Our sputter and implant customers want an 8 inch class cryopump with its cold head built in, and I'd like us to make it: about 400 a year. It's a premium product, so pumping and uptime matter more than the last bit of cost. It stands on their gate valve: flange 279.4 mm across, eight 22 mm holes on 241.3 mm, plain mating face. Roughing and purge lines are KF16, the vent line takes four M4 screws on a 32 mm circle. I need 3,500 l/s for water and 1,200 l/s for air, hydrogen has to be held too, and it should get down to 1e-9 mbar. Their tool cover leaves 680 mm above the valve, and comes off for service. Nothing may stick out past the flange's edge except on one side, where the pump's hose and cable connectors may reach 240 mm from the axis. Keep it under 28 kg.

It runs on the usual compressor: helium at 21 bar out and 7 bar back, relief set at 27 bar, size 8 self-sealing couplings, 200 V three-phase. Anything holding helium must take three times 21 bar before it bursts. Every few weeks the pump is warmed, to 60 °C at most, and purged with nitrogen. The freed gas has to start venting before it's 10 kPa above outside air. I want 10,000 hours between services, and the wearing parts changed without opening the vacuum side.

We're a machining and sheet-metal shop with our own welding and vacuum furnace. Our lathe can't cut grooves in a flat face, so those go on the mill.

The designer's answer:

**Three kinds of gas, two temperatures**

Water freezes well at about 80 K. Air and argon need about 20 K, and hydrogen doesn't freeze usefully even there, so it has to be adsorbed. The inlet also lets in room heat. At 293 K a black opening takes 418 W/m², so a mouth 188 mm across (278 cm²) takes 11.6 W. If one cold stage did everything, all of that would land at 20 K, where cooling is dearest. So I use two stages: a warmer one carries a shield and a louver that take the water and most of the heat, and a colder one inside carries the array for the rest.

Water sets the inlet. A perfect trap takes 14.7 l/s per cm², so 3,500 l/s needs 238 cm², or 174 mm across. The bolt circle lets me go larger. A shell of 203 mm outside and 199 mm inside still leaves room for an O-ring groove within the bolts. The shield is a copper cup of 188 mm bore and 1.2 mm wall, which leaves 4.3 mm to the vessel.

Air sets the louver. One that covers the whole mouth passes roughly a quarter of the air: 278 × 11.6 × 0.25 is about 800 l/s, which misses 1,200. I make the louver only 92 mm across, six sloping rings that shade the middle of the array, and leave about 200 cm² open round it, after the spokes and their tabs. The price is that the array's outer part sees more warm radiation.

The array is a cap and seven dished copper plates, about 127 mm across, on three rods. Charcoal lies on the faces turned away from the inlet, about 70 cm² on each plate, so that air freezes on bare metal before it can clog the charcoal.

**Where the cold head goes**

From its cold tip to the top of its drive the head is 488 mm long. Laid sideways with the tip near the pump's axis, it would reach well over 400 mm, and I have 240. So it stands in line with the vessel, and only the motor points sideways. That gives 608 mm of height, and 208 mm from the axis to the ends of the helium couplings.

The cylinder bores are 60 and 30 mm and the stroke is 25 mm. At 72 rpm and a 14 bar swing, the ideal gross cooling is swept volume × pressure × rate: 53 cm³ × 1.4 MPa × 1.2 Hz = 89 W on the first stage, and 30 W on the second. After losses I expect about 20 W at 77 K and 5 W at 20 K, still to be measured. Bronze screens fill the first displacer. Lead shot fills the second, because bronze holds little heat at that temperature. The displacers are linen phenolic, which conducts little.

**Moving the displacers and timing the gas**

Gas pressure could throw the displacers up and down with a smaller motor, but then only bumpers fix the ends of the stroke. I want only 1.5 mm of gap at each end, because gas left there does no work. A crank with 12.5 mm throw and a Scotch yoke fixes both ends. A 19 mm roller runs in the yoke's 19.06 mm slot, PEEK bushes guide its rods, and a 44 mm PEEK washer over the crank's face keeps the yoke from turning.

The valve could be two poppets on cams, but the crank pin's tip can turn a rotary disc directly, in fixed phase. The disc is hardened 440C and runs against a filled PEEK body, since no oil may enter the helium. The body is stepped, so the supply pushes on its 19 mm tail and not on the full 24 mm. That cuts the push by 37% and eases the drag during the exhaust stroke.

I estimate up to 180 N on the displacers at their coldest. That is 180 × 0.0125 = 2.25 N·m, and with 0.3 N·m from the valve about 2.6 N·m. The bought synchronous motor gives 3 N·m.

**Spun copper, honed steel**

At 400 a year I spin the end cap, shield, louver rings and array plates from sheet. That asks for open cones and rounded corners. The shell is laser cut, rolled and seam welded. Flanges and ports are turned from 304, and their face grooves are milled. The housing is milled from 6061 aluminium. The shield, louver and array are nickel plated, and the shield is black inside so that stray heat stops there.

The cylinder tubes are thin 304, brazed into copper stations and honed afterwards, because brazing would spoil a finished bore. Under each tube the copper is 0.4 mm wider for 30 mm. The hone runs out there, and the gas gives up its cold to the copper there.

I buy the motor, bearings, couplings, hermetic receptacles, screens, shot, a silicon diode for temperature, O-rings and screws.

**Putting it together**

The vessel is welded first. The brazed cylinder goes down through the neck, so its 88 mm first station has to pass the 97.6 mm bore. The drive is built on the bench: bushes, rod seal and yoke go into the housing, then motor and crank, with the roller led into the yoke through the open valve side, then valve, cover and supply pipe. The displacers are pinned to the yoke, and the whole drive is lowered into the cylinder and held by four M8 screws. Shield, array and louver go in through the inlet, each screwed down on indium foil. The relief valve is a cartridge that screws in through the vent port.

For service the same four screws let the drive and displacers lift out. The cylinder stays behind as the vacuum wall.

**Against the brief**

- Flange, KF16 and vent patterns: met, with 279.4 mm and eight 22 mm holes on 241.3 mm, two KF16 ports, and four M4 threads on 32 mm. The O-ring groove is in the pump's flange, so the valve's face can be plain.
- Height 680 mm: met at 608. Lifting the drive out takes about 345 mm more, with the tool cover off.
- Plan: met. The couplings reach 208 mm of the 240 on the hose side, and on the other sides everything stays within the flange, at about 111 mm of its 139.7.
- Mass 28 kg: met at about 24.
- Water 3,500 l/s and air 1,200 l/s: to be tested. I estimate 4,000 and 1,500.
- Hydrogen: to be tested. There are only about 35 g of charcoal.
- 1e-9 mbar: to be tested. The vacuum side is mostly 304 and copper, but its O-rings are FKM and let a trace of gas through.
- Compressor connections: met, with size 8 couplings and a 200 V three-phase motor.
- Three times 21 bar: to be tested. The first tube carries 2.1 × 30 / 1.5 = 42 MPa, and the eight M5 tie screws about 145 MPa each. Tripled, that is 126 and 435 MPa, and 304 and even the weakest grade of stainless screw bear about 500, so both have the factor. The copper stations are soft after brazing and need a pressure test. Before that, their floors, the housing and the aluminium plates have to be worked out at 6.3 MPa, and the bought parts' burst pressures asked for.
- Venting before 10 kPa: to be tested. The spring's 0.6 N on a 10.5 mm seal line opens at about 7 kPa, but a soft ring that has been pressed home for weeks can stick. At full lift the spring force corresponds to about 12 kPa, so a sudden large release will go above the opening pressure. How far has to be worked out from the valve's eight 2 mm gas holes, and if the ring sticks past 10 kPa, its rubber or its seat must change.
- Warming to 60 °C: met. The limit is 70 °C, and the array's indium-tin solder melts near 118 °C.
- Wearing parts changed with the vacuum side closed: met for the cold head's seals, bushes and valve. Changing the relief valve's O-rings does open it, and I see no cheap way round that, because the valve is part of the vessel's wall. So a question to you: may they be changed right after a warm purge, with the gate valve shut, when the pump has to be evacuated again anyway?
- 10,000 hours: to be tested. The seals slide 3.6 m a minute, or 2,160 km in that time. I expect about 12,000 hours.
- Cost: not costed.

The weakest spot is the motor's margin. About 0.4 of its 3 N·m is left when the pump is at its coldest, and a stiff valve or seal would use it up. So the torque has to be measured cold before release, and if the margin is gone, the pump needs a stronger motor. The open ring round the louver is the other trade: I estimate 0.5 to 1.2 W of radiation on the second stage, out of its 5 W.

design.py (build123d, millimetres) builds the pieces and their assembly, and ends with product, the parts list, where each made piece names the folder of its shop programs. Its other words: bodies: what moves as one, the first standing still; joins: how the copies of a body hold; joints: a tree, each at 0 in the pose drawn; after: joints that move first; holds_by: the pair that keeps a setting, or hand, or load; flexible: thin and springy; stops: copies that meet at the end of a range; loops: pins that close a linkage; springs: their two ends; order: each copy with the way it comes from, and how far; show: about six seconds of the product at work; along: threaded on before the wire is fixed; part_of: the larger machine; yearly: how many are made in a year; spec: the ratings, loads, sizes and flows of such a product; harnesses: wires and cables with their ends, holds and runs, cut to length. Part 1 of 3:

FILE: design.py
"""Two-stage in-line cryopump, 8 inch, with its Gifford-McMahon cold head. It stands on its inlet."""
from math import asin, atan2, cos, degrees, radians, sin, sqrt, tan

from build123d import *


# Screws and seals
PITCH = {3: 0.5, 4: 0.7, 5: 0.8, 6: 1, 8: 1.25, 12: 1.75}
FINE = 1.5  # pitch of the gas fittings and the link
CLEAR = {3: 3.4, 4: 4.5, 5: 5.5, 6: 6.6, 8: 9}
HEAD = {3: (5.5, 2.5), 4: (7, 3), 5: (8.5, 4), 6: (10, 5), 8: (13, 6)}  # ISO 4762: head, key
SUNK = {4: (8, 4.5), 5: (9.5, 5.5), 8: (14, 10)}  # counterbore, its depth
THREAD = {3: 8.5, 4: 10.5, 5: 13, 6: 12, 8: 11, 12: 12}  # depth of blind threads
RELIEF_W, RELIEF_DEPTH = 3, 1.2  # behind turned threads
GROOVE = {1.5: (2.2, 1.15), 1.8: (2.4, 1.58), 2: (2.7, 1.5), 3: (4, 2.6), 3.5: (4.7, 2.7)}  # by cord: width, depth; 1.8 and 3 slide
INLET_RING, NECK_RING, PORT_RING = (205, 3.5), (102, 2), (20, 2)  # vacuum O-rings: bore, cord
CYLINDER_RING, HOUSING_RING, COVER_RING, MOTOR_RING, CUP_RING = (66, 2), (60, 2), (52, 2), (95, 2), (49, 2)  # helium O-rings
FITTING_RING, PLUG_RING, ROD_RING, DISPLACER_RING = (10, 1.5), (13, 1.5), (13, 3), (52, 3)
VALVE_RING, TAIL_RING, RELIEF_RING, POPPET_RING = (20.6, 1.8), (15.6, 1.8), (13.5, 1.5), (8, 1.5)
EDGE, LEAD_IN = 0.5, 0.8
SLIP, WELD_PLAY = 0.1, 0.4  # in sockets: for turned pieces and drawn tube, for the rolled shell and the neck

# Vessel
INLET_D, INLET_T, INLET_PCD, INLET_HOLE, INLET_HOLES = 279.4, 14, 241.3, 22, 8  # ANSI 6 inch
SHELL_D, SHELL_T, SHELL_Z, SHELL_L = 203, 2, 7, 333
CAP_H, CAP_T, CAP_R = 18, 3, 6
CAP_Z = SHELL_Z + SHELL_L + CAP_H
NECK_D, NECK_T, NECK_L = 101.6, 2, 98
FLANGE_D, FLANGE_PCD, NECK_FLANGE_T, NECK_SOCKET, WARM_T = 128, 115, 10, 6, 16
NECK_Z = CAP_Z - CAP_T + NECK_L - NECK_SOCKET + NECK_FLANGE_T
WARM_Z = NECK_Z + WARM_T
PORT_R, PORT_D, PORT_BORE, PORT_H, PORT_T = 81, 20, 16, 21, 6
PORT_SPIGOT, PORT_SPIGOT_L = 19, 4
GAUGE_A, PURGE_A, VENT_A, ROUGH_A, SENSOR_A = 25, 90, 180, 270, 335  # the ports round the axis
SMALL_D, SMALL_PCD, SENSOR_D, SENSOR_PCD, BLANK_T, GAUGE_TURN = 40, 32, 52, 44, 5, -5
KF_D, KF_RIM, KF_RECESS, KF_DEPTH, KF_SLOPE, KF_WEB, KF_H = 30, 3, 17.2, 2.5, 15, 3.9, 18.5  # ISO 2861, KF16
CLAMP_A = (152, 180)  # where the clamps' lugs point
KF_BACK = KF_RIM + (KF_D - PORT_D) / 2 * tan(radians(KF_SLOPE))
PURGE_D, PURGE_T, PURGE_L, PURGE_FLOOR = 6, 1, 130, 2

# Relief valve: a cartridge that is screwed down the vent port; heights from the ledge that it sits on
LEDGE_Z, VENT_M, VENT_PITCH, VENT_THREAD, VENT_NECK = -14, 14, 1, 8, (12.4, 2)
CARTRIDGE_D, CARTRIDGE_BORE, CARTRIDGE_H, CARTRIDGE_SLOT, CARTRIDGE_RING_Z = 15.8, 14, 12, (2, 2.5), 2.6
THROAT, SEAT_Z, SEAT_SLOPE = 9.6, 4.5, 30
WEB_Z, WEB_T, WEB_HOLE, WEB_PCD, WEB_HOLES = -11, 6, 2, 7.2, 8
POPPET_D, POPPET_LAND, POPPET_T, POPPET_LIFT = 12, 11.7, 2, 3
POPPET_GROOVE, POPPET_LIP, POPPET_NECK = (8.2, 1.6), (9.3, 0.8), (4.5, 7)  # diameter and length of each
STEM_D, STEM_Z, STEM_CLIP_Z = 3, -23.5, -21
STEM_CLIP = (2.3, 6, 0.6)  # DIN 6799: groove, outside, thickness
POPPET_SPRING_D, POPPET_WIRE, POPPET_SPRING_L = 5.8, 0.4, WEB_Z - STEM_CLIP_Z
STOP_D, STOP_Z = 4.7, STEM_CLIP_Z + POPPET_LIFT
FILTER_D, FILTER_SEAT, FILTER_L = 12.6, 12, 20
CARTRIDGE_ROOT = PORT_BORE - 2 * GROOVE[RELIEF_RING[1]][1]
POPPET_Z, POPPET_RIM_Z, SEAT_RIM_Z = (SEAT_Z + (d - THROAT) / 2 / tan(radians(SEAT_SLOPE)) for d in (POPPET_LAND, POPPET_D, CARTRIDGE_BORE))

# Cylinder
BORE_1, TUBE_1, BORE_2, TUBE_2 = 60, 63, 30, 32
WARM_LAND, WARM_BOSS_D, WARM_BOSS_L = 6, 97.4, 4
STATION_1_Z, STATION_1_D, STATION_1_T, SLEEVE_1, STATION_1_H, STATION_1_PCD, STATION_LIP = 280, 88, 10, 70, 50, 79, 2.5
STATION_2_Z, STATION_2_D, STATION_2_T, SLEEVE_2, STATION_2_H, STATION_2_PCD = 120, 56, 8, 38, 48, 47
FLOOR_1, FLOOR_2 = STATION_1_Z + STATION_1_T, STATION_2_Z + STATION_2_T
RUN_OUT, RUN_OUT_L = 0.4, 30  # bare copper under each tube, so much wider than it: the hone runs out there, and the gas sweeps it
TUBE_1_L, TUBE_2_L = WARM_Z - WARM_LAND - FLOOR_1 - RUN_OUT_L, FLOOR_1 - STATION_LIP - FLOOR_2 - RUN_OUT_L

# Cold surfaces
FOIL, WASHER_H = 0.2, 0.4  # indium, and a disc spring pressed flat
SHIELD_BORE, SHIELD_T, SHIELD_H, SHIELD_R, PANEL_HOLE, SHIELD_PORT = 188, 1.2, 270, 6, 60, 13
SHIELD_BASE_D, SHIELD_BASE_T = 140, 2
LUG_R, LUG_IN, LUG_W, LUG_H = 86, 80, 12, 8
LOUVER_Z, LOUVER_H, LOUVER_T, LOUVER_SLOPE, LOUVER_BEND = 10, 10.5, 0.8, 60, 1.6
LOUVER_R = [9.5 + 6 * k for k in range(6)]  # small end of each ring; they overlap, and air and argon pass round the last
TOOTH_FOOT = 2.5  # what a tooth leaves free for the rim before it
TOOTH = [(TOOTH_FOOT, LOUVER_H), (TOOTH_FOOT, TOOTH_FOOT * tan(radians(LOUVER_SLOPE))), (LOUVER_H / tan(radians(LOUVER_SLOPE)), LOUVER_H)]
SPOKE_T, SPOKE_BAR, SPOKE_IN, SPOKE_OUT, SPOKE_BEND = 2, 8, 2, 91, 2
TAB_W, TAB_L, TAB_HOLE, TAB_TOP = 12, 17, 11.5, 29
TAB_HOLE_X = sqrt(LUG_R**2 - TAB_HOLE**2)
HUB_D, HUB_H, HUB_NOSE = 20, 20, 6
DISH_FLAT, DISH_D, DISH_SLOPE, DISH_T, ARRAY_CAP_T, DISHES, CHARCOAL_W, CHARCOAL_T = 86, 126, 35, 0.8, 2, 7, 21, 1.5
DISH_RISE = (DISH_D - DISH_FLAT) / 2 * tan(radians(DISH_SLOPE))
POST_PCD, POST_L, SPACER_D, SPACER_L = 72, 130, 8, 16

# Housing: x along the crank, z along the yoke
HOUSING_X, HOUSING_Y, HOUSING_H, HOUSING_CORNER = 88, 104, 112, 4.5
AXIS_Z = WARM_Z + HOUSING_H / 2
HOUSING_SCREWS, CUP_SCREWS, PLATE_SCREWS = (52, 72), (38, 31), (86, 92)  # spacing of each four
SIDE_M, SIDE_SINK = 12, 13  # the hole in the side
CUP_D, CUP_T, CUP_BOSS, CUP_H, CUP_BLEND = 72, 10, 22.5, 23, 1.5
CUP_ROOM, CUP_WALL, CUP_NOSE, CUP_NOSE_L = 11, 3, 17.7, 16
CRANK_ROOM, WELL_W, WELL_L, WELL_FLOOR, CUP_RING_W = 50, 18, 60, -30, 24
SPIGOT_D, SPIGOT_L = BORE_1 - 0.06, 5  # centres the housing in the cylinder
GLAND_D, GLAND_BORE, GLAND_T, GLAND_PCD, GLAND_SINK = 35, 10.5, 3, 25.5, 6.72
BUSH_D, BUSH_TIGHT, BUSH_BORE, BUSH_L, BUSH_VENT = 14, 0.09, 10.1, 20, (2, 5.6)  # pressing in closes the bore to 10
SNAP_WIRE, SNAP_GROOVE, SNAP_Z = 1, 1.2, 2 - CUP_T - CUP_NOSE_L  # DIN 7993 B14 under the upper bush
CUP_BUSH_Z = SNAP_Z + SNAP_WIRE / 2
SEAL_H, SEAL_ROOM = 3.9, 4  # warm PTFE rings
COLD_SEAL_T, COLD_SEAL_H, COLD_SEAL_ROOM, SEAL_SPLIT = 1.5, 3, 6.1, 1  # the pair of split rings on the second stage
ROD_SEAL_BORE, SEAL_1_BORE = (d + 2 * GROOVE[cord][1] for d, cord in (ROD_RING, DISPLACER_RING))
SPIGOT_Z = -HOUSING_H / 2 - SPIGOT_L
BUSH_Z = SPIGOT_Z + GLAND_T + SEAL_ROOM

# Motor end
PLATE_T, PLATE_H, PLATE_CORNER = 15, 108, (11, 8)
PLATE_BORE, PLATE_SPIGOT = 42, 3
MOTOR_D, MOTOR_L = 107, 71
MOTOR_ROOM, MOTOR_ROOM_L, SHAFT_D, SHAFT_L, KEY_W, KEY_L, KEY_SEAT, KEYWAY = 90, 16, 12, 47, 4, 20, 3.5, 7.8  # DIN 6885 key
SHAFT_SHOULDER = 15  # the crank is set against it
END_D, END_T, END_BEVEL, END_FLAT, END_SPIGOT = 124, 18, 7.5, 59, 2
TIE_R, TIE_ANGLES = 56.5, (41, 57)
MOTOR_X = -HOUSING_X / 2 - PLATE_T
END_X = MOTOR_X - MOTOR_L - END_T
INNER_X = END_X + END_T + END_SPIGOT
PLUG_Z, PLUG_M, PLUG_SEAT = 35, 12, 16.4  # relief valve above the axis, power receptacle below
EARTH_Y, EARTH_Z, EARTH_LUG = 12, -8, 0.8  # earth stud inside the end plate
RETURN_Y, STUB_D, STUB_T, STUB_PCD, STUB_L, COLLAR_D, COLLAR_L = -33, 40, 4, 32, 24, 24, 7
NIPPLE_M, NIPPLE_L, GAS_D = 18, 14, 8
PIPE_D, PIPE_T, PIPE_L, PIPE_Y, PIPE_SOCKET = 12.7, 1.2, 218, 61, 6
SADDLE_W, SADDLE_L, SADDLE_H, SADDLE_SCREWS, SADDLE_GAP = 10, 31, 11, 21, 0.15

# Crank and yoke
STROKE = 25
THROW = STROKE / 2
CRANK_D, CRANK_X, CRANK_L = 38, -38, 30
ROLLER = (8, 19, 6)  # bearing 698
ROLLER_SEAT = ROLLER[0] + 0.006  # k5
PIN_SHOULDER, PIN_END_X, TIP_D, TIP_X, CLIP_GROOVE = 11, 5.5, 6, 11.5, (6, 0.75)
YOKE_T, YOKE_W, YOKE_H, SLOT_L, SLOT_H = 12, 52, 31, 45, 19.06
ROD_D, ROD_ROOT, ROD_UP, ROD_DOWN, CROSS_PIN, ROD_PIN_L, LINK_PIN_L = 9.94, 0.8, 62.5, 86.5, 5, 40, 45
ROD_EYE_Z = 5.5 - ROD_DOWN  # the rod's end stays clear of the displacer
YOKE_WASHER_D, YOKE_WASHER_BORE, YOKE_WASHER_T, YOKE_WASHER_HUB = 44, 8, 1.7, 3
YOKE_Z = AXIS_Z - THROW  # the crank stands at bottom dead centre

# Rotary valve
BEARING, BEARING_X = (30, 55, 13), 12  # bearing 6006
DISC_X, FACE_X, DISC_HEAD, DISC_ROOT = 7.5, 29, 36, 0.8
VALVE_PORT, VALVE_R, VALVE_ARC, VALVE_LAG = 4.5, 6.5, 68, 30  # supply opens 44 degrees before the bottom, exhaust before the top
VALVE_FACE, VALVE_LAND, VALVE_BORE, TAIL_BORE, VALVE_L = 21, 0.8, 24, 19, 22
VALVE_GROOVES = [(d - 2 * GROOVE[VALVE_RING[1]][1], z) for d, z in ((VALVE_BORE, 3.7), (TAIL_BORE, 15))]  # root and place
PASSAGE, GALLERY_X, GALLERY_SLANT = 5, 38, 25
MOUTH_D, MOUTH_X, TAIL_X = 57, 34, 41  # both bores are stepped, so that no O-ring touches a port on its way in
SPRING_D, SPRING_SEAT, DOWEL_D, DOWEL_R, DOWEL_L, DOWEL_IN, DOWEL_SLOT = 10, 9, 3, 7.6, 14, 5, 4
COVER_D, COVER_T, COVER_RIM_D, COVER_RIM_T, COVER_PCD, COVER_FLAT = 84, 21, 85, 4.5, 72, 36
COVER_FLOOR, COVER_RECESS, COVER_RING_X = 57, (48, 5), 30.5
SPRING_WIRE, SPRING_L = 1.6, COVER_FLOOR - FACE_X - VALVE_L + SPRING_SEAT
SUPPLY_A, DISC_SEAT, DOWEL_SEAT = -90 - VALVE_LAG, BEARING[0] + 0.01, DOWEL_D - 0.03
COVER_NOSE = BEARING_X + BEARING[2] + 0.25 - HOUSING_X / 2  # short of the bearing, so that the flange seats first
BLOCK_X, BLOCK_W, BLOCK_L, BLOCK_T, BLOCK_BOSS, BLOCK_CORNER, BLOCK_SCREWS = 54, 18, 40, 7, 17, 4, 28

# Displacers
END_GAP, DISPLACER_1, DISPLACER_2 = 1.5, 59.7, 29.8
DRIVE_CAP_D, DRIVE_CAP_BORE, DRIVE_CAP_T, DRIVE_CAP_PCD = 59.5, 10.3, 12, 34
FILL_1, FILL_2, HEAD_1, FOOT_2, PLENUM, PLENUM_1, PLENUM_2 = 46, 22.5, 20, 20, 1.5, 42, 18
FOOT_T, FOOT_L, FOOT_PIN, FOOT_HOLE, FOOT_PCD = 4, 20, 12, 4, 28  # plug of the first displacer
LINK_M, LINK_THREAD, LINK_NECK, LINK_D, LINK_H, LINK_STEM, LINK_L, LINK_BORE, LINK_PORT = 24, 12, 26, 29.6, 28, 12, 55, 6, 31.5
DISPLACER_2_L, HEAD_THREAD, RETAINER_T = 125, 14, 2
PAD_T = 5  # felt, as squeezed: it keeps the shot tight, and out of the link's thread
SWEEP_GAP, SWEEP_L, OUTLET_Z, OUTLET_2 = 0.5, 19, 15, 3  # the gas leaves each displacer sideways and runs down this gap
SWEEP_1, SWEEP_2 = (d + RUN_OUT - 2 * SWEEP_GAP for d in (BORE_1, BORE_2))
SHOT_L = DISPLACER_2_L - FOOT_2 - LINK_THREAD - 2 * RETAINER_T - PAD_T
TOP_1, FOOT_Z = YOKE_Z + ROD_EYE_Z - DRIVE_CAP_T / 2, FLOOR_1 + END_GAP
DISPLACER_1_L = TOP_1 - FOOT_Z - FOOT_T
TOP_2 = FLOOR_2 + END_GAP + DISPLACER_2_L
LINK_HOLES = ((FOOT_HOLE, LINK_PORT), (CROSS_PIN + 0.1, FOOT_Z + FOOT_PIN - TOP_2))  # for the gas and the pin


def polar(r, angle):
    return r * cos(radians(angle)), r * sin(radians(angle))


def circle_of(pcd, count, start=0):
    return [polar(pcd / 2, start + 360 * k / count) for k in range(count)]


def corners(dx, dy):
    return [(dx / 2, dy / 2), (-dx / 2, dy / 2), (-dx / 2, -dy / 2), (dx / 2, -dy / 2)]


# Hole patterns
INLET_AT = circle_of(INLET_PCD, INLET_HOLES, 180 / INLET_HOLES)
FLANGE_AT, COVER_AT = circle_of(FLANGE_PCD, 4, 45), circle_of(COVER_PCD, 4, 45)
SMALL_AT, SENSOR_AT = circle_of(SMALL_PCD, 4, 45), circle_of(SENSOR_PCD, 4, 45)
PORTS_AT = [polar(PORT_R, -a) for a in (GAUGE_A, PURGE_A, VENT_A, ROUGH_A, SENSOR_A)]  # seen from inside
SHIELD_PORTS_AT = [polar(PORT_R, -a) for a in (PURGE_A, SENSOR_A)]
WEB_AT = circle_of(WEB_PCD, WEB_HOLES, 180 / WEB_HOLES)
STATION_1_AT, STATION_2_AT = circle_of(STATION_1_PCD, 6, 30), circle_of(STATION_2_PCD, 4, SENSOR_A + 45)
DIODE_AT, POST_AT = polar(STATION_2_PCD / 2, SENSOR_A), circle_of(POST_PCD, 3, 65)
TIE_AT = [p for a in TIE_ANGLES for p in corners(*polar(2 * TIE_R, a))]
PLATE_OUTLINE = sorted(corners(HOUSING_Y - 2 * PLATE_CORNER[0], PLATE_H) + corners(HOUSING_Y, PLATE_H - 2 * PLATE_CORNER[1]), key=lambda p: atan2(p[1], p[0]))
GLAND_AT, STUB_AT, PLUG_AT = circle_of(GLAND_PCD, 3, 60), circle_of(STUB_PCD, 3, 60), circle_of(2 * PLUG_Z, 2, 90)
POWER_PINS = circle_of(7, 4, 25)
CAP_GAS_AT, CAP_SCREW_AT, FOOT_AT = circle_of(DRIVE_CAP_PCD, 3), circle_of(DRIVE_CAP_PCD, 3, 60), circle_of(FOOT_PCD, 4, 45)


def up(z, x=0, y=0):
    return Location((x, y, z))


def down(z, x=0, y=0):
    return Location((x, y, z), (180, 0, 0))


def right(x, y=0, z=0):
    return Plane((x, y, z), (0, 1, 0), (1, 0, 0)).location


def left(x, y=0, z=0):
    return Plane((x, y, z), (0, -1, 0), (-1, 0, 0)).location


def back(y, x=0, z=0):
    return Location((x, y, z), (-90, 0, 0))


def front(y, x=0, z=0):
    return Location((x, y, z), (90, 0, 0))


def disc(d, z0, z1, mode=Mode.ADD):
    with Locations((0, 0, (z0 + z1) / 2)):
        Cylinder(d / 2, abs(z1 - z0), mode=mode)


def bore(d, z0, z1, at=((0, 0),)):
    with Locations(*at):
        disc(d, z0, z1, Mode.SUBTRACT)


def tapped(m, face, at=((0, 0),), depth=None):
    """Blind threads below a face, drilled two pitches deeper."""
    depth = depth or THREAD[m]
    with Locations(face):
        bore(m, 0, -depth, at)
        bore(m - PITCH[m], 0, -depth - 2 * PITCH[m], at)


def sunk(m, z, through, at):
    bore(CLEAR[m], z, z - through, at)
    bore(SUNK[m][0], z, z - SUNK[m][1], at)


def section(*points):
    """A half section from radii and heights, to be revolved."""
    return Face(Wire.make_polygon([(r, 0, z) for r, z in points]))


def band(d0, d1, z0, z1, mode=Mode.ADD):
    revolve(section((d0 / 2, z0), (d1 / 2, z0), (d1 / 2, z1), (d0 / 2, z1)), Axis.Z, mode=mode)


def cone(d0, d1, z0, z1, mode=Mode.ADD):
    with Locations((0, 0, (z0 + z1) / 2)):
        Cone(d0 / 2, d1 / 2, z1 - z0, mode=mode)


def outlets(d, z, start=1):
    """Four radial holes, from that radius outward."""
    with PolarLocations(0, 4, 45), Locations(right(0, 0, z)):
        bore(d, start, BORE_1)


def face_groove(ring, face):
    width, depth = GROOVE[ring[1]]
    with Locations(face * up(-depth)):
        add(make_tube(sum(ring) + width, sum(ring) - width, depth), mode=Mode.SUBTRACT)


def rims(builder, d, *heights):
    return [e for e in builder.edges().filter_by(GeomType.CIRCLE)
            if abs(e.radius - d / 2) < 1e-4 and any((e.arc_center - Vector(0, 0, z)).length < 1e-4 for z in heights)]


def make_tube(d, inside, length):
    with BuildPart() as tube:
        band(inside, d, 0, length)
    return tube.part


# ---- Vessel

def make_inlet_flange():
    with BuildPart() as flange:
        band(SHELL_D - 2 * SHELL_T, INLET_D, 0, INLET_T)
        chamfer(rims(flange, INLET_D, 0, INLET_T), 1)
        bore(SHELL_D + WELD_PLAY, SHELL_Z, INLET_T)
        bore(INLET_HOLE, 0, INLET_T, INLET_AT)
        face_groove(INLET_RING, down(0))
    return flange.part


def make_shell():
    return make_tube(SHELL_D, SHELL_D - 2 * SHELL_T, SHELL_L)


def make_spun_cup(inside, height, corner, t):
    with BuildPart() as cup:
        disc(inside + 2 * t, -t, height)
        bore(inside, 0, height)
        fillet(rims(cup, inside, 0), corner)
        fillet(rims(cup, inside + 2 * t, -t), corner + t)
    return cup.part


def make_end_cap():
    with BuildPart() as cap:
        add(make_spun_cup(SHELL_D - 2 * CAP_T, CAP_H - CAP_T, CAP_R, CAP_T))
        bore(NECK_D + WELD_PLAY, -CAP_T, 0)
        bore(PORT_SPIGOT + SLIP, -CAP_T, 0, PORTS_AT)
    return cap.part


def make_neck():
    return make_tube(NECK_D, NECK_D - 2 * NECK_T, NECK_L)


def make_neck_flange():
    with BuildPart() as flange:
        band(NECK_D - 2 * NECK_T, FLANGE_D, -NECK_FLANGE_T, 0)
        chamfer(rims(flange, FLANGE_D, -NECK_FLANGE_T, 0), EDGE)
        bore(NECK_D + WELD_PLAY, -NECK_FLANGE_T, NECK_SOCKET - NECK_FLANGE_T)
        bore(CLEAR[5], -NECK_FLANGE_T, 0, FLANGE_AT)
        face_groove(NECK_RING, up(0))
    return flange.part


def make_kf_port(floor):
    with BuildPart() as port:
        disc(PORT_SPIGOT, -PORT_SPIGOT_L, 0)
        revolve(section((0, 0), (PORT_D / 2, 0), (PORT_D / 2, KF_H - KF_BACK), (KF_D / 2, KF_H - KF_RIM), (KF_D / 2, KF_H), (0, KF_H)), Axis.Z)
        bore(KF_RECESS, KF_H - KF_DEPTH, KF_H)
        bore(PORT_BORE, floor, KF_H)
    return port.part


def make_roughing_port():
    return make_kf_port(-PORT_SPIGOT_L)


def make_purge_port():
    with BuildPart() as port:
        add(make_kf_port(PURGE_FLOOR))
        bore(PURGE_D + SLIP, -PORT_SPIGOT_L, PURGE_FLOOR)
    return port.part


def make_purge_tube():
    return make_tube(PURGE_D, PURGE_D - 2 * PURGE_T, PURGE_L)


def make_flanged_port(d, holes, foot=-PORT_SPIGOT_L, floor=-PORT_SPIGOT_L):
    with BuildPart() as port:
        disc(PORT_SPIGOT, foot, 0)
        disc(PORT_D, 0, PORT_H)
        disc(d, PORT_H - PORT_T, PORT_H)
        chamfer(rims(port, d, PORT_H - PORT_T, PORT_H), EDGE)
        bore(PORT_BORE, floor, PORT_H)
        bore(4, PORT_H - PORT_T, PORT_H, holes)  # M4
    return port.part


def make_gauge_port():
    return make_flanged_port(SMALL_D, SMALL_AT)


def make_sensor_port():
    return make_flanged_port(SENSOR_D, SENSOR_AT)


def make_vent_port():
    """Its flange takes the vent line, its bore the relief valve."""
    with BuildPart() as port:
        add(make_flanged_port(SMALL_D, SMALL_AT, LEDGE_Z - VENT_THREAD, LEDGE_Z))
        bore(VENT_M, LEDGE_Z - VENT_THREAD, LEDGE_Z)  # M14 x 1
        chamfer(rims(port, PORT_BORE, PORT_H), EDGE)
    return port.part


def make_relief_body():
    """Seat and guide of the poppet. It unscrews from outside, with poppet, spring and filter."""
    width = GROOVE[RELIEF_RING[1]][0]
    with BuildPart() as body:
        disc(CARTRIDGE_D, 0, CARTRIDGE_H)
        disc(VENT_NECK[0], -VENT_NECK[1], 0)
        disc(VENT_M, -VENT_THREAD, -VENT_NECK[1])  # M14 x 1
        disc(FILTER_SEAT, WEB_Z, -VENT_THREAD)
        disc(STOP_D, STOP_Z, WEB_Z)  # guides the spring and stops the clip
        chamfer(rims(body, VENT_M, -VENT_THREAD) + rims(body, FILTER_SEAT, WEB_Z), EDGE)
        band(CARTRIDGE_ROOT, PORT_BORE, CARTRIDGE_RING_Z - width / 2, CARTRIDGE_RING_Z + width / 2, Mode.SUBTRACT)
        bore(THROAT, WEB_Z + WEB_T, SEAT_Z)
        cone(THROAT, CARTRIDGE_BORE, SEAT_Z, SEAT_RIM_Z, Mode.SUBTRACT)
        bore(CARTRIDGE_BORE, SEAT_RIM_Z, CARTRIDGE_H)
        bore(STEM_D, STOP_Z, WEB_Z + WEB_T)
        bore(WEB_HOLE, WEB_Z, WEB_Z + WEB_T, WEB_AT)
        with Locations(up(CARTRIDGE_H)):
            Box(CARTRIDGE_SLOT[0], PORT_BORE, 2 * CARTRIDGE_SLOT[1], mode=Mode.SUBTRACT)  # for a flat key
    return body.part


def make_poppet():
    """The atmosphere wedges its soft ring into the cone until the head lands."""
    lip = POPPET_Z - POPPET_GROOVE[1] - POPPET_LIP[1]
    with BuildPart() as poppet:
        disc(STEM_D - 0.1, STEM_Z, lip)
        disc(POPPET_NECK[0], lip - POPPET_NECK[1], lip)
        disc(POPPET_LIP[0], lip, lip + POPPET_LIP[1])  # the ring is stretched over it
        disc(POPPET_GROOVE[0], lip, POPPET_Z)
        cone(POPPET_LAND, POPPET_D, POPPET_Z, POPPET_RIM_Z)
        disc(POPPET_D, POPPET_RIM_Z, POPPET_Z + POPPET_T)
        chamfer(rims(poppet, POPPET_D, POPPET_Z + POPPET_T), EDGE)
        band(STEM_CLIP[0], STEM_D, STEM_CLIP_Z - STEM_CLIP[2], STEM_CLIP_Z + 0.05, Mode.SUBTRACT)
    return poppet.part


def make_poppet_spring():
    return make_tube(POPPET_SPRING_D, POPPET_SPRING_D - 2 * POPPET_WIRE, POPPET_SPRING_L)


def make_gauge_blank():
    with BuildPart() as blank:
        disc(SMALL_D, 0, BLANK_T)
        chamfer(rims(blank, SMALL_D, 0, BLANK_T), EDGE)
        bore(CLEAR[4], 0, BLANK_T, SMALL_AT)
        face_groove(PORT_RING, down(0))
    return blank.part


# ---- Cylinder

def make_warm_flange():
    with BuildPart() as flange:
        band(BORE_1, FLANGE_D, -WARM_T, 0)
        disc(WARM_BOSS_D, -WARM_T - WARM_BOSS_L, -WARM_T)
        bore(TUBE_1 + SLIP, -WARM_T - WARM_BOSS_L, -WARM_LAND)
        chamfer(rims(flange, FLANGE_D, -WARM_T, 0), EDGE)
        chamfer(rims(flange, BORE_1, 0), 1.5)  # leads the seal in
        bore(5, -WARM_T, 0, FLANGE_AT)  # M5
        tapped(8, up(0), corners(*HOUSING_SCREWS))
        face_groove(CYLINDER_RING, up(0))
    return flange.part


def make_first_tube():
    return make_tube(TUBE_1, BORE_1, TUBE_1_L)


def make_second_tube():
    return make_tube(TUBE_2, BORE_2, TUBE_2_L)


def make_first_station():
    with BuildPart() as station:
        band(BORE_2, STATION_1_D, 0, STATION_1_T)
        band(BORE_1 + RUN_OUT, SLEEVE_1, STATION_1_T, STATION_1_H)
        bore(TUBE_1 + SLIP, STATION_1_T + RUN_OUT_L, STATION_1_H)
        bore(TUBE_2 + SLIP, 0, STATION_1_T - STATION_LIP)
        chamfer(rims(station, BORE_2, STATION_1_T), 1.5)  # leads the seal in
        chamfer(rims(station, STATION_1_D, 0, STATION_1_T), EDGE)
        bore(4, 0, STATION_1_T, STATION_1_AT)  # M4, through so that they vent
    return station.part


def make_second_station():
    with BuildPart() as station:
        disc(STATION_2_D, 0, STATION_2_T)
        band(BORE_2 + RUN_OUT, SLEEVE_2, STATION_2_T, STATION_2_H)
        bore(TUBE_2 + SLIP, STATION_2_T + RUN_OUT_L, STATION_2_H)
        chamfer(rims(station, STATION_2_D, 0, STATION_2_T), EDGE)
        bore(4, 0, STATION_2_T, STATION_2_AT)  # M4
        bore(3, 0, STATION_2_T, [DIODE_AT])  # M3
    return station.part


# ---- Cold surfaces

def make_shield():
    with BuildPart() as shield:
        add(make_spun_cup(SHIELD_BORE, SHIELD_H, SHIELD_R, SHIELD_T))
        bore(PANEL_HOLE, -SHIELD_T, 0)
        bore(CLEAR[4], -SHIELD_T, 0, STATION_1_AT)
        bore(SHIELD_PORT, -SHIELD_T, 0, SHIELD_PORTS_AT)  # purge tube and sensor leads
    return shield.part


def make_shield_base():
    """Soldered into the shield: it stiffens the floor, and spreads the cold."""
    with BuildPart() as base:
        band(PANEL_HOLE, SHIELD_BASE_D, 0, SHIELD_BASE_T)
        bore(CLEAR[4], 0, SHIELD_BASE_T, STATION_1_AT)
    return base.part


def make_shield_lug():
    with BuildPart() as lug:
        with BuildSketch():
            with Locations((-LUG_R, 0)):
                Circle(SHIELD_BORE / 2)
            with Locations((LUG_IN - LUG_R, 0)):
                Rectangle(SHIELD_BORE, LUG_W, align=(Align.MIN, Align.CENTER), mode=Mode.INTERSECT)
        extrude(amount=LUG_H)
        bore(4, 0, LUG_H)  # M4
    return lug.part


def make_louver_hub():
    with BuildPart() as hub:
        disc(HUB_D, -HUB_H, 0)
        fillet(rims(hub, HUB_D, -HUB_H), HUB_NOSE)
        with PolarLocations(0, 2, 0, 180):
            Box(2 * HUB_D, SPOKE_T + SLIP, 2 * SPOKE_BAR, mode=Mode.SUBTRACT)
    return hub.part


def make_louver_spoke():
    """A bar with a sloping tooth for each ring, and a tab that is screwed to the shield."""
    with BuildPart() as spoke:
        with BuildSketch(Plane.YZ.offset(SPOKE_OUT - TAB_W)) as tab:
            Polygon((-SPOKE_T / 2, LOUVER_H), (SPOKE_T / 2, LOUVER_H), (SPOKE_T / 2, TAB_TOP - SPOKE_T),
                    (TAB_L, TAB_TOP - SPOKE_T), (TAB_L, TAB_TOP), (-SPOKE_T / 2, TAB_TOP), align=None)
            fillet(tab.vertices().sort_by_distance((SPOKE_T / 2, TAB_TOP - SPOKE_T))[0], SPOKE_BEND)
            fillet(tab.vertices().sort_by_distance((-SPOKE_T / 2, TAB_TOP))[0], SPOKE_BEND + SPOKE_T)
        extrude(amount=TAB_W)
        with BuildSketch(Plane.XZ):
            with Locations((SPOKE_IN, LOUVER_H)):
                Rectangle(SPOKE_OUT - SPOKE_IN, SPOKE_BAR, align=Align.MIN)
            with Locations(*[(r, 0) for r in LOUVER_R]):
                Polygon(*TOOTH, align=None)
        extrude(amount=SPOKE_T / 2, both=True)
        bore(CLEAR[4], TAB_TOP - SPOKE_T, TAB_TOP, [(TAB_HOLE_X, TAB_HOLE)])
    return spoke.part


def make_dish(flat, slope, rise, t, corner=0):
    """Sheet that is flat out to a radius and rises from there; its thickness lies underneath."""
    rim, heel, (dr, dz) = flat + rise / tan(radians(slope)), flat + t * tan(radians(slope / 2)), polar(t, slope - 90)
    with BuildPart() as dish:
        revolve(section((0, -t), (heel, -t), (rim + dr, rise + dz), (rim, rise), (flat, 0), (0, 0)), Axis.Z)
        if corner:
            fillet(rims(dish, 2 * flat, 0), corner)
            fillet(rims(dish, 2 * heel, -t), corner + t)
    return dish.part


def make_louver_ring(k):
    with BuildPart() as ring:
        add(make_dish(LOUVER_R[k], LOUVER_SLOPE, LOUVER_H, LOUVER_T, LOUVER_BEND))
        bore(2 * LOUVER_R[k], -LOUVER_T, LOUVER_H)
    return ring.part


def make_array_cap():
    with BuildPart() as cap:
        add(make_dish(DISH_FLAT / 2, DISH_SLOPE, DISH_RISE, ARRAY_CAP_T, SHIELD_R))
        bore(CLEAR[4], -ARRAY_CAP_T, 0, POST_AT + STATION_2_AT)
    return cap.part


def make_array_plate():
    with BuildPart() as plate:
        add(make_dish(DISH_FLAT / 2, DISH_SLOPE, DISH_RISE, DISH_T, SHIELD_R))
        bore(PANEL_HOLE, -DISH_T, 0)
        bore(CLEAR[4], -DISH_T, 0, POST_AT)
    return plate.part


def make_charcoal():
    with BuildPart() as layer:
        with BuildSketch(Plane.XZ):
            with Locations(Pos(DISH_FLAT / 2) * Rot(Z=DISH_SLOPE) * Pos(2)):
                Rectangle(CHARCOAL_W, CHARCOAL_T, align=Align.MIN)
        revolve(axis=Axis.Z)
    return layer.part


def make_array_spacer():
    return make_tube(SPACER_D, CLEAR[4], SPACER_L)


# ---- Drive

def make_housing():
    top, side = HOUSING_H / 2, HOUSING_X / 2
    width, depth = GROOVE[CUP_RING[1]]
    with BuildPart() as housing:
        Box(HOUSING_X, HOUSING_Y, HOUSING_H)
        chamfer(housing.edges().filter_by(Axis.Z), HOUSING_CORNER)
        chamfer(housing.edges().filter_by(Axis.X).group_by(Axis.Z)[-1], EDGE)
        disc(SPIGOT_D, SPIGOT_Z, -top)
        with BuildSketch(Plane.XY.offset(WELL_FLOOR)):  # the yoke's well
            SlotOverall(WELL_L, WELL_W, rotation=90)
        extrude(amount=HOUSING_H, mode=Mode.SUBTRACT)
        bore(CUP_D, top - CUP_T, top)
        with BuildSketch(Plane.XY.offset(top - CUP_T)):
            SlotCenterToCenter(WELL_L - WELL_W, CUP_RING_W + width, rotation=90)
            SlotCenterToCenter(WELL_L - WELL_W, CUP_RING_W - width, rotation=90, mode=Mode.SUBTRACT)
        extrude(amount=-depth, mode=Mode.SUBTRACT)
        tapped(5, up(top - CUP_T), corners(*CUP_SCREWS))
        sunk(8, top, HOUSING_H, corners(*HOUSING_SCREWS))
        bore(GLAND_D, SPIGOT_Z, SPIGOT_Z + GLAND_T)
        bore(ROD_SEAL_BORE, SPIGOT_Z, BUSH_Z)
        bore(BUSH_D, BUSH_Z, BUSH_Z + BUSH_L)
        bore(CUP_ROOM, BUSH_Z, WELL_FLOOR)
        tapped(3, down(SPIGOT_Z + GLAND_T), GLAND_AT)
        with Locations(right(0)):
            bore(CRANK_ROOM, -side, side)
            bore(BEARING[1], BEARING_X, side)
            bore(MOUTH_D, MOUTH_X, side)
            cone(BEARING[1], BEARING[1] + 2 * LEAD_IN, MOUTH_X - LEAD_IN, MOUTH_X, Mode.SUBTRACT)  # for the cover's O-ring
        with Locations(Location((GALLERY_X, 0, -BEARING[1] / 2), (0, GALLERY_SLANT, 0))):
            bore(PASSAGE, -top, PASSAGE)  # from the valve to the warm end of the cylinder
        face_groove(HOUSING_RING, right(side))
        face_groove(HOUSING_RING, left(-side))
        tapped(5, right(side), COVER_AT)
        tapped(6, left(-side), corners(*PLATE_SCREWS))
        tapped(SIDE_M, front(-HOUSING_Y / 2))
        with Locations(front(-HOUSING_Y / 2)):
            cone(SIDE_M, SIDE_SINK, (SIDE_M - SIDE_SINK) / 2, 0, Mode.SUBTRACT)
    return housing.part


def make_upper_cup():
    nose = -CUP_T - CUP_NOSE_L
    with BuildPart() as cup:
        disc(CUP_D - 0.06, -CUP_T, 0)
        disc(CUP_BOSS, 0, CUP_H)
        disc(CUP_NOSE, nose, -CUP_T)
        fillet(rims(cup, CUP_BOSS, 0), CUP_BLEND)
        chamfer(rims(cup, CUP_BOSS, CUP_H) + rims(cup, CUP_D - 0.06, -CUP_T, 0), EDGE)
        bore(BUSH_D, nose, CUP_BUSH_Z + BUSH_L)
        bore(BUSH_D + SNAP_WIRE, SNAP_Z - SNAP_GROOVE / 2, SNAP_Z + SNAP_GROOVE / 2)
        bore(CUP_ROOM, nose, CUP_H - CUP_WALL)
        sunk(5, 0, CUP_T, corners(*CUP_SCREWS))
    return cup.part


def make_guide_bush():
    with BuildPart() as bush:
        band(BUSH_BORE, BUSH_D + BUSH_TIGHT, 0, BUSH_L)
        chamfer(rims(bush, BUSH_D + BUSH_TIGHT, BUSH_L), EDGE)
        Box(BUSH_VENT[1], BUSH_VENT[0], BUSH_L, align=(Align.MIN, Align.CENTER, Align.MIN), mode=Mode.SUBTRACT)  # vents the rod's end
    return bush.part


def make_rod_seal():
    return make_tube(ROD_RING[0], ROD_D, SEAL_H)


def make_seal_gland():
    with BuildPart() as gland:
        band(GLAND_BORE, GLAND_D - 0.2, -GLAND_T, 0)
        with Locations(*GLAND_AT):
            CounterSinkHole(CLEAR[3] / 2, GLAND_SINK / 2, GLAND_T, 90)  # ISO 10642 M3
    return gland.part


def make_rods(d, middle):
    with BuildPart() as rods:
        disc(d, -ROD_DOWN, ROD_UP)
        disc(middle, -YOKE_H / 2, YOKE_H / 2)
        fillet(rims(rods, d, -YOKE_H / 2, YOKE_H / 2), ROD_ROOT)
        chamfer(rims(rods, d, -ROD_DOWN, ROD_UP), 1)
    return rods.part


def make_yoke():
    with BuildPart() as yoke:
        add(make_rods(ROD_D, YOKE_T - 0.2))
        with BuildSketch(Plane.YZ):
            SlotOverall(YOKE_W, YOKE_H)
        extrude(amount=YOKE_T / 2, both=True)
        with BuildSketch(Plane.YZ):
            SlotOverall(SLOT_L, SLOT_H)
        extrude(amount=YOKE_T / 2, both=True, mode=Mode.SUBTRACT)
        with Locations(back(0, 0, ROD_EYE_Z)):
            Hole((CROSS_PIN + 0.1) / 2)  # the displacer centres itself on its pin
    return yoke.part


def make_crank():
    seat = ROLLER[2] / 2
    with BuildPart() as crank:
        band(SHAFT_D, CRANK_D, CRANK_X, CRANK_X + CRANK_L)
        chamfer(rims(crank, CRANK_D, CRANK_X), 1)
        with Locations((-THROW, 0)):
            disc(PIN_SHOULDER, CRANK_X + CRANK_L, -seat)
            disc(ROLLER_SEAT, -seat, seat)
            disc(ROLLER_SEAT, seat + CLIP_GROOVE[1], PIN_END_X)
            disc(TIP_D, seat, TIP_X - LEAD_IN)  # floor of the clip's groove, and the tip that drives the valve
            cone(TIP_D, TIP_D - 2 * LEAD_IN, TIP_X - LEAD_IN, TIP_X)
        with Locations((0, 0, CRANK_X)):
            Box(KEYWAY, KEY_W, CRANK_L, align=(Align.MIN, Align.CENTER, Align.MIN), mode=Mode.SUBTRACT)
        with Locations(right(0, 0, CRANK_X + CRANK_L / 2)):
            bore(5, KEYWAY, CRANK_D / 2)  # M5 set screw on the key
    return crank.part


def make_yoke_washer():
    """Covers the crank's face. At every angle it lies before the yoke on both sides of the rods, and so keeps it from turning."""
    with BuildPart() as washer:
        band(YOKE_WASHER_BORE, YOKE_WASHER_D, 0, YOKE_WASHER_T)
        band(YOKE_WASHER_BORE, SHAFT_D - 0.1, -YOKE_WASHER_HUB, 0)
        bore(PIN_SHOULDER + 0.2, 0, YOKE_WASHER_T, [(-THROW, 0)])
    return washer.part


def make_valve_disc():
    with BuildPart() as rotor:
        disc(DISC_SEAT, DISC_X, FACE_X)
        disc(DISC_HEAD, BEARING_X + BEARING[2], FACE_X)
        chamfer(rims(rotor, DISC_SEAT, DISC_X) + rims(rotor, DISC_HEAD, FACE_X), EDGE)
        for middle, depth in ((SUPPLY_A, VALVE_PORT), (SUPPLY_A + 180, FACE_X - DISC_X)):  # supply groove, exhaust slot
            with BuildSketch(Plane.XY.offset(FACE_X)):
                with BuildLine(mode=Mode.PRIVATE):
                    arc = CenterArc((0, 0), VALVE_R, middle - VALVE_ARC / 2, VALVE_ARC)
                SlotArc(arc.edge(), VALVE_PORT)
            extrude(amount=-depth, mode=Mode.SUBTRACT)
        with BuildSketch(Plane.XY.offset(FACE_X)):  # leads the supply out from the middle
            with PolarLocations((VALVE_R - 1) / 2, 1, SUPPLY_A):
                SlotCenterToCenter(VALVE_R - 1, VALVE_PORT)
        extrude(amount=-VALVE_PORT, mode=Mode.SUBTRACT)
        with BuildSketch(Plane.XY.offset(DISC_X)):  # takes the crank's tip
            with Locations((0, EDGE - 2 * THROW)):
                SlotCenterToCenter(2 * THROW, TIP_D + 0.1, rotation=90)
        extrude(amount=BEARING_X - DISC_X, mode=Mode.SUBTRACT)
        for floor in (BEARING_X, FACE_X - VALVE_PORT):  # no sharp corner to crack from in hardening
            fillet(rotor.edges().filter_by_position(Axis.Z, floor - 0.1, floor + 0.1) - rims(rotor, DISC_SEAT, floor), EDGE)
        fillet(rims(rotor, DISC_SEAT, BEARING_X + BEARING[2]), DISC_ROOT)
    return rotor.part


def make_valve_body():
    """A stepped piston: the supply presses on its tail alone, so that it bears lightly during the exhaust stroke."""
    gallery, width = GALLERY_X - FACE_X, GROOVE[VALVE_RING[1]][0]
    with BuildPart() as body:
        disc(VALVE_FACE, 0, VALVE_LAND)
        disc(VALVE_BORE - 0.1, VALVE_LAND, gallery)
        disc(TAIL_BORE - 0.1, gallery, VALVE_L)
        chamfer(rims(body, TAIL_BORE - 0.1, VALVE_L), EDGE)
        bore(VALVE_PORT, 0, VALVE_L)
        bore(SPRING_D + 0.5, VALVE_L - SPRING_SEAT, VALVE_L)
        for root, z in VALVE_GROOVES:
            band(root, VALVE_BORE, z - width / 2, z + width / 2, Mode.SUBTRACT)
        bore(VALVE_PORT, 0, gallery, [(0, -VALVE_R)])  # cylinder port
        with Locations(front(0, 0, gallery)):
            bore(PASSAGE, VALVE_R - 1, VALVE_BORE / 2)
        with Locations(up(VALVE_L)):
            Box(DOWEL_D + 0.2, TAIL_BORE, DOWEL_SLOT, align=(Align.CENTER, Align.MIN, Align.MAX), mode=Mode.SUBTRACT)  # for the dowel
    return body.part


def make_valve_spring():
    return make_tube(SPRING_D, SPRING_D - 2 * SPRING_WIRE, SPRING_L)


def make_valve_cover():
    side, width = HOUSING_X / 2, GROOVE[COVER_RING[1]][0]
    ring = COVER_RING_X - side
    with BuildPart() as cover:
        disc(COVER_D, 0, COVER_T)
        disc(COVER_RIM_D, COVER_T - COVER_RIM_T, COVER_T)
        disc(BEARING[1] - 0.06, COVER_NOSE, 0)  # shuts the bearing in
        band(COVER_RING[0], BEARING[1], ring - width / 2, ring + width / 2, Mode.SUBTRACT)
        bore(COVER_RECESS[0], COVER_NOSE, COVER_NOSE + COVER_RECESS[1])
        bore(VALVE_BORE, COVER_NOSE, TAIL_X - side)
        bore(TAIL_BORE, COVER_NOSE, COVER_FLOOR - side)
        chamfer(rims(cover, COVER_RIM_D, COVER_T) + rims(cover, BEARING[1] - 0.06, COVER_NOSE), EDGE)
        chamfer(rims(cover, VALVE_BORE, COVER_NOSE + COVER_RECESS[1]) + rims(cover, TAIL_BORE, TAIL_X - side), LEAD_IN)
        with Locations((COVER_FLAT, 0)):
            Box(COVER_D, COVER_D, 2 * COVER_T, align=(Align.MIN, Align.CENTER, Align.CENTER), mode=Mode.SUBTRACT)
        sunk(5, COVER_T, COVER_T, COVER_AT)
        bore(DOWEL_SEAT, COVER_FLOOR - side, COVER_FLOOR - side + DOWEL_IN, [(0, DOWEL_R)])
        with Locations(right(0, 0, BLOCK_X - side), front(0, 0, GALLERY_X - side)):  # supply in, cylinder out
            bore(PASSAGE, 0, COVER_FLAT)
        tapped(5, right(COVER_FLAT, 0, BLOCK_X - side), circle_of(BLOCK_SCREWS, 2))
    return cover.part


def make_motor_plate():
    with BuildPart() as plate:
        with BuildSketch():
            Polygon(*PLATE_OUTLINE, align=None)
        extrude(amount=PLATE_T)
        disc(CRANK_ROOM - 0.05, PLATE_T, PLATE_T + PLATE_SPIGOT)
        bore(PLATE_BORE, 0, PLATE_T + PLATE_SPIGOT)
        bore(CLEAR[6], 0, PLATE_T, corners(*PLATE_SCREWS))
        bore(5, 0, PLATE_T, TIE_AT)  # M5
        face_groove(MOTOR_RING, down(0))
    return plate.part

def make_end_plate():
    inner = -END_T - END_SPIGOT
    with BuildPart() as plate:
        disc(END_D, -END_T, 0)
        chamfer(rims(plate, END_D, -END_T), END_BEVEL)
        chamfer(rims(plate, END_D, 0), EDGE)
        disc(MOTOR_ROOM - 0.1, inner, -END_T)
        bore(CLEAR[5], -END_T, 0, TIE_AT)
        face_groove(MOTOR_RING, down(-END_T))
        bore(PLUG_M, inner, 0, PLUG_AT)  # M12 x 1.5
        bore(PLUG_SEAT, -GROOVE[PLUG_RING[1]][1], 0, PLUG_AT)
        bore(GAS_D, inner, 0, [(-RETURN_Y, 0)])
        face_groove(FITTING_RING, up(0, -RETURN_Y))
        tapped(4, up(0, -RETURN_Y), STUB_AT)
        tapped(4, down(inner, -EARTH_Y, EARTH_Z))
        with Locations((-END_FLAT, 0)):
            Box(END_D, END_D, 2 * END_T, align=(Align.MAX, Align.CENTER, Align.CENTER), mode=Mode.SUBTRACT)
        bore(PIPE_D, -END_T, 0, [(-PIPE_Y, 0)])  # cradle of the supply pipe
        tapped(4, left(-END_FLAT, 0, -SADDLE_W / 2), circle_of(SADDLE_SCREWS, 2))
    return plate.part


def make_pipe_saddle():
    with BuildPart() as saddle:
        Box(SADDLE_W, SADDLE_L, SADDLE_H, align=(Align.CENTER, Align.CENTER, Align.MIN))
        with BuildSketch(Plane.YZ):
            SlotCenterToCenter(2 * (PIPE_Y - END_FLAT - SADDLE_GAP), PIPE_D, rotation=90)
        extrude(amount=SADDLE_W, both=True, mode=Mode.SUBTRACT)
        bore(CLEAR[4], 0, SADDLE_H, circle_of(SADDLE_SCREWS, 2, 90))
    return saddle.part


def make_supply_block():
    pipe = PIPE_Y - COVER_FLAT
    with BuildPart() as block:
        Box(BLOCK_W, BLOCK_BOSS, pipe + BLOCK_BOSS / 2, align=(Align.CENTER, Align.CENTER, Align.MIN))
        chamfer(block.edges().filter_by(Axis.X).group_by(Axis.Z)[-1], BLOCK_CORNER)
        Box(BLOCK_W, BLOCK_L, BLOCK_T, align=(Align.CENTER, Align.CENTER, Align.MIN))
        bore(CLEAR[5], 0, BLOCK_T, circle_of(BLOCK_SCREWS, 2, 90))
        bore(PASSAGE, 0, pipe)
        with Locations(left(-BLOCK_W / 2, 0, pipe)):
            bore(PIPE_D + SLIP, 0, -PIPE_SOCKET)
            bore(GAS_D, 0, -(BLOCK_W + GAS_D) / 2)
        face_groove(FITTING_RING, down(0))
    return block.part


def make_supply_pipe():
    return make_tube(PIPE_D, PIPE_D - 2 * PIPE_T, PIPE_L)


def nipple(builder, z):
    """The M18 x 1.5 end that takes a coupling half."""
    disc(NIPPLE_M - 2 * RELIEF_DEPTH, z, z + RELIEF_W)
    disc(NIPPLE_M, z + RELIEF_W, z + NIPPLE_L)
    chamfer(rims(builder, NIPPLE_M, z + NIPPLE_L), 1)
    bore(GAS_D, 0, z + NIPPLE_L)


def make_supply_adapter():
    with BuildPart() as adapter:
        with BuildSketch():
            RegularPolygon(COLLAR_D / 2, 6, major_radius=False)
        extrude(amount=COLLAR_L)
        nipple(adapter, COLLAR_L)
        bore(PIPE_D + SLIP, 0, PIPE_SOCKET)
    return adapter.part


def make_return_stub():
    with BuildPart() as stub:
        disc(STUB_D, 0, STUB_T)
        disc(PIPE_D, STUB_T, STUB_L)
        disc(COLLAR_D, STUB_L - COLLAR_L, STUB_L)
        nipple(stub, STUB_L)
        bore(CLEAR[4], 0, STUB_T, STUB_AT)
    return stub.part


# ---- Displacers

def make_displacer_cap():
    with BuildPart() as cap:
        band(DRIVE_CAP_BORE, DRIVE_CAP_D, 0, DRIVE_CAP_T)
        chamfer(rims(cap, DRIVE_CAP_D, DRIVE_CAP_T), EDGE)
        bore(PASSAGE, 0, DRIVE_CAP_T, CAP_GAS_AT)
        sunk(4, DRIVE_CAP_T, DRIVE_CAP_T, CAP_SCREW_AT)
        with Locations(back(0, 0, DRIVE_CAP_T / 2)):
            Hole(CROSS_PIN / 2)
    return cap.part


def make_first_displacer():
    foot = FOOT_Z - TOP_1
    with BuildPart() as displacer:
        disc(SWEEP_1, -DISPLACER_1_L, foot + SWEEP_L)
        cone(SWEEP_1, DISPLACER_1, foot + SWEEP_L - 1, foot + SWEEP_L)
        disc(DISPLACER_1, foot + SWEEP_L, -SEAL_ROOM)
        disc(DISPLACER_RING[0], -SEAL_ROOM, 0)
        bore(FILL_1, -DISPLACER_1_L, -HEAD_1)
        bore(PLENUM_1, -HEAD_1, PLENUM - HEAD_1)
        bore(PASSAGE, -HEAD_1, 0, CAP_GAS_AT)
        tapped(4, up(0), CAP_SCREW_AT, HEAD_THREAD)
        outlets(PASSAGE, foot + OUTLET_Z)
    return displacer.part


def make_displacer_plug():
    with BuildPart() as plug:
        disc(SWEEP_1, 0, FOOT_T)
        disc(FILL_1 - 0.1, FOOT_T, FOOT_L)
        chamfer(rims(plug, SWEEP_1, 0), 1)
        bore(LINK_STEM, 0, FOOT_L)
        bore(PLENUM_1, FOOT_L - PLENUM, FOOT_L)
        bore(PASSAGE, OUTLET_Z - PASSAGE / 2, FOOT_L, FOOT_AT)
        outlets(FOOT_HOLE, OUTLET_Z, FOOT_PCD / 2)  # glued in line with the displacer's
        with Locations(back(0, 0, FOOT_PIN)):
            Hole((CROSS_PIN + 0.1) / 2)  # the displacer's wall shuts the pin in
    return plug.part


def make_link():
    """Plugs the second displacer, hangs it on the first, and lets the gas into it."""
    with BuildPart() as link:
        disc(LINK_M, -LINK_THREAD, -RELIEF_W)  # M24 x 1.5
        disc(LINK_M - 2 * RELIEF_DEPTH, -RELIEF_W, 0)
        disc(LINK_NECK, 0, COLD_SEAL_ROOM)
        disc(LINK_D, COLD_SEAL_ROOM, LINK_H)
        disc(LINK_STEM - 0.2, LINK_H, LINK_L)
        chamfer(rims(link, LINK_M, -LINK_THREAD) + rims(link, LINK_D, LINK_H) + rims(link, LINK_STEM - 0.2, LINK_L), 1)
        bore(PLENUM_2, -LINK_THREAD, PLENUM - LINK_THREAD)
        bore(LINK_BORE, -LINK_THREAD, LINK_PORT + LINK_BORE / 2)
        for d, z in LINK_HOLES:
            with Locations(back(0, 0, z)):
                Hole(d / 2)
    return link.part


def make_second_displacer():
    floor, outlet, step = (z - DISPLACER_2_L for z in (FOOT_2, OUTLET_Z, SWEEP_L))
    with BuildPart() as displacer:
        disc(SWEEP_2, -DISPLACER_2_L, 0)
        cone(SWEEP_2, DISPLACER_2, step - 1, step)
        disc(DISPLACER_2, step, 0)
        chamfer(rims(displacer, SWEEP_2, -DISPLACER_2_L), 1)
        bore(FILL_2, floor, 0)
        bore(PLENUM_2, outlet - OUTLET_2 / 2 - EDGE, floor)
        outlets(OUTLET_2, outlet)
        bore(LINK_M, -LINK_THREAD - 2 * FINE, 0)  # M24 x 1.5
    return displacer.part


def make_first_seal():
    return make_tube(BORE_1, SEAL_1_BORE, SEAL_H)


def make_split_ring(d, wall, height):
    with BuildPart() as ring:
        band(d - 2 * wall, d, 0, height)
        Box(SEAL_SPLIT, d, height, align=(Align.CENTER, Align.MIN, Align.MIN), mode=Mode.SUBTRACT)
    return ring.part


def make_second_seal():
    """One of a pair with opposite gaps: each shuts the other's gap from the side, and the expander's band shuts both from behind."""
    return make_split_ring(BORE_2, COLD_SEAL_T, COLD_SEAL_H)


# ---- Bought parts

def hexagon(across, z0, z1, mode=Mode.ADD):
    outline = [(x, y, z0) for x, y in circle_of(across / cos(radians(30)), 6)]
    extrude(Face(Wire.make_polygon(outline)), z1 - z0, dir=(0, 0, 1), mode=mode)


def make_screw(m, length):
    head, key = HEAD[m]
    with BuildPart() as screw:
        disc(m, -length, 0)
        disc(head, 0, m)
        chamfer(rims(screw, head, m) + rims(screw, m, -length), m / 10)
        hexagon(key, 0.45 * m, m, Mode.SUBTRACT)
    return screw.part


def make_gland_screw():
    with BuildPart() as screw:
        revolve(section((0, -10), (1.5, -10), (1.5, -1.86), (3.36, 0), (0, 0)), Axis.Z)
        hexagon(2, -1.3, 0, Mode.SUBTRACT)
    return screw.part


def make_set_screw():
    with BuildPart() as screw:
        disc(5, -10, 0)
        chamfer(rims(screw, 5, -10), 0.9)
        hexagon(2.5, -3, 0, Mode.SUBTRACT)
    return screw.part
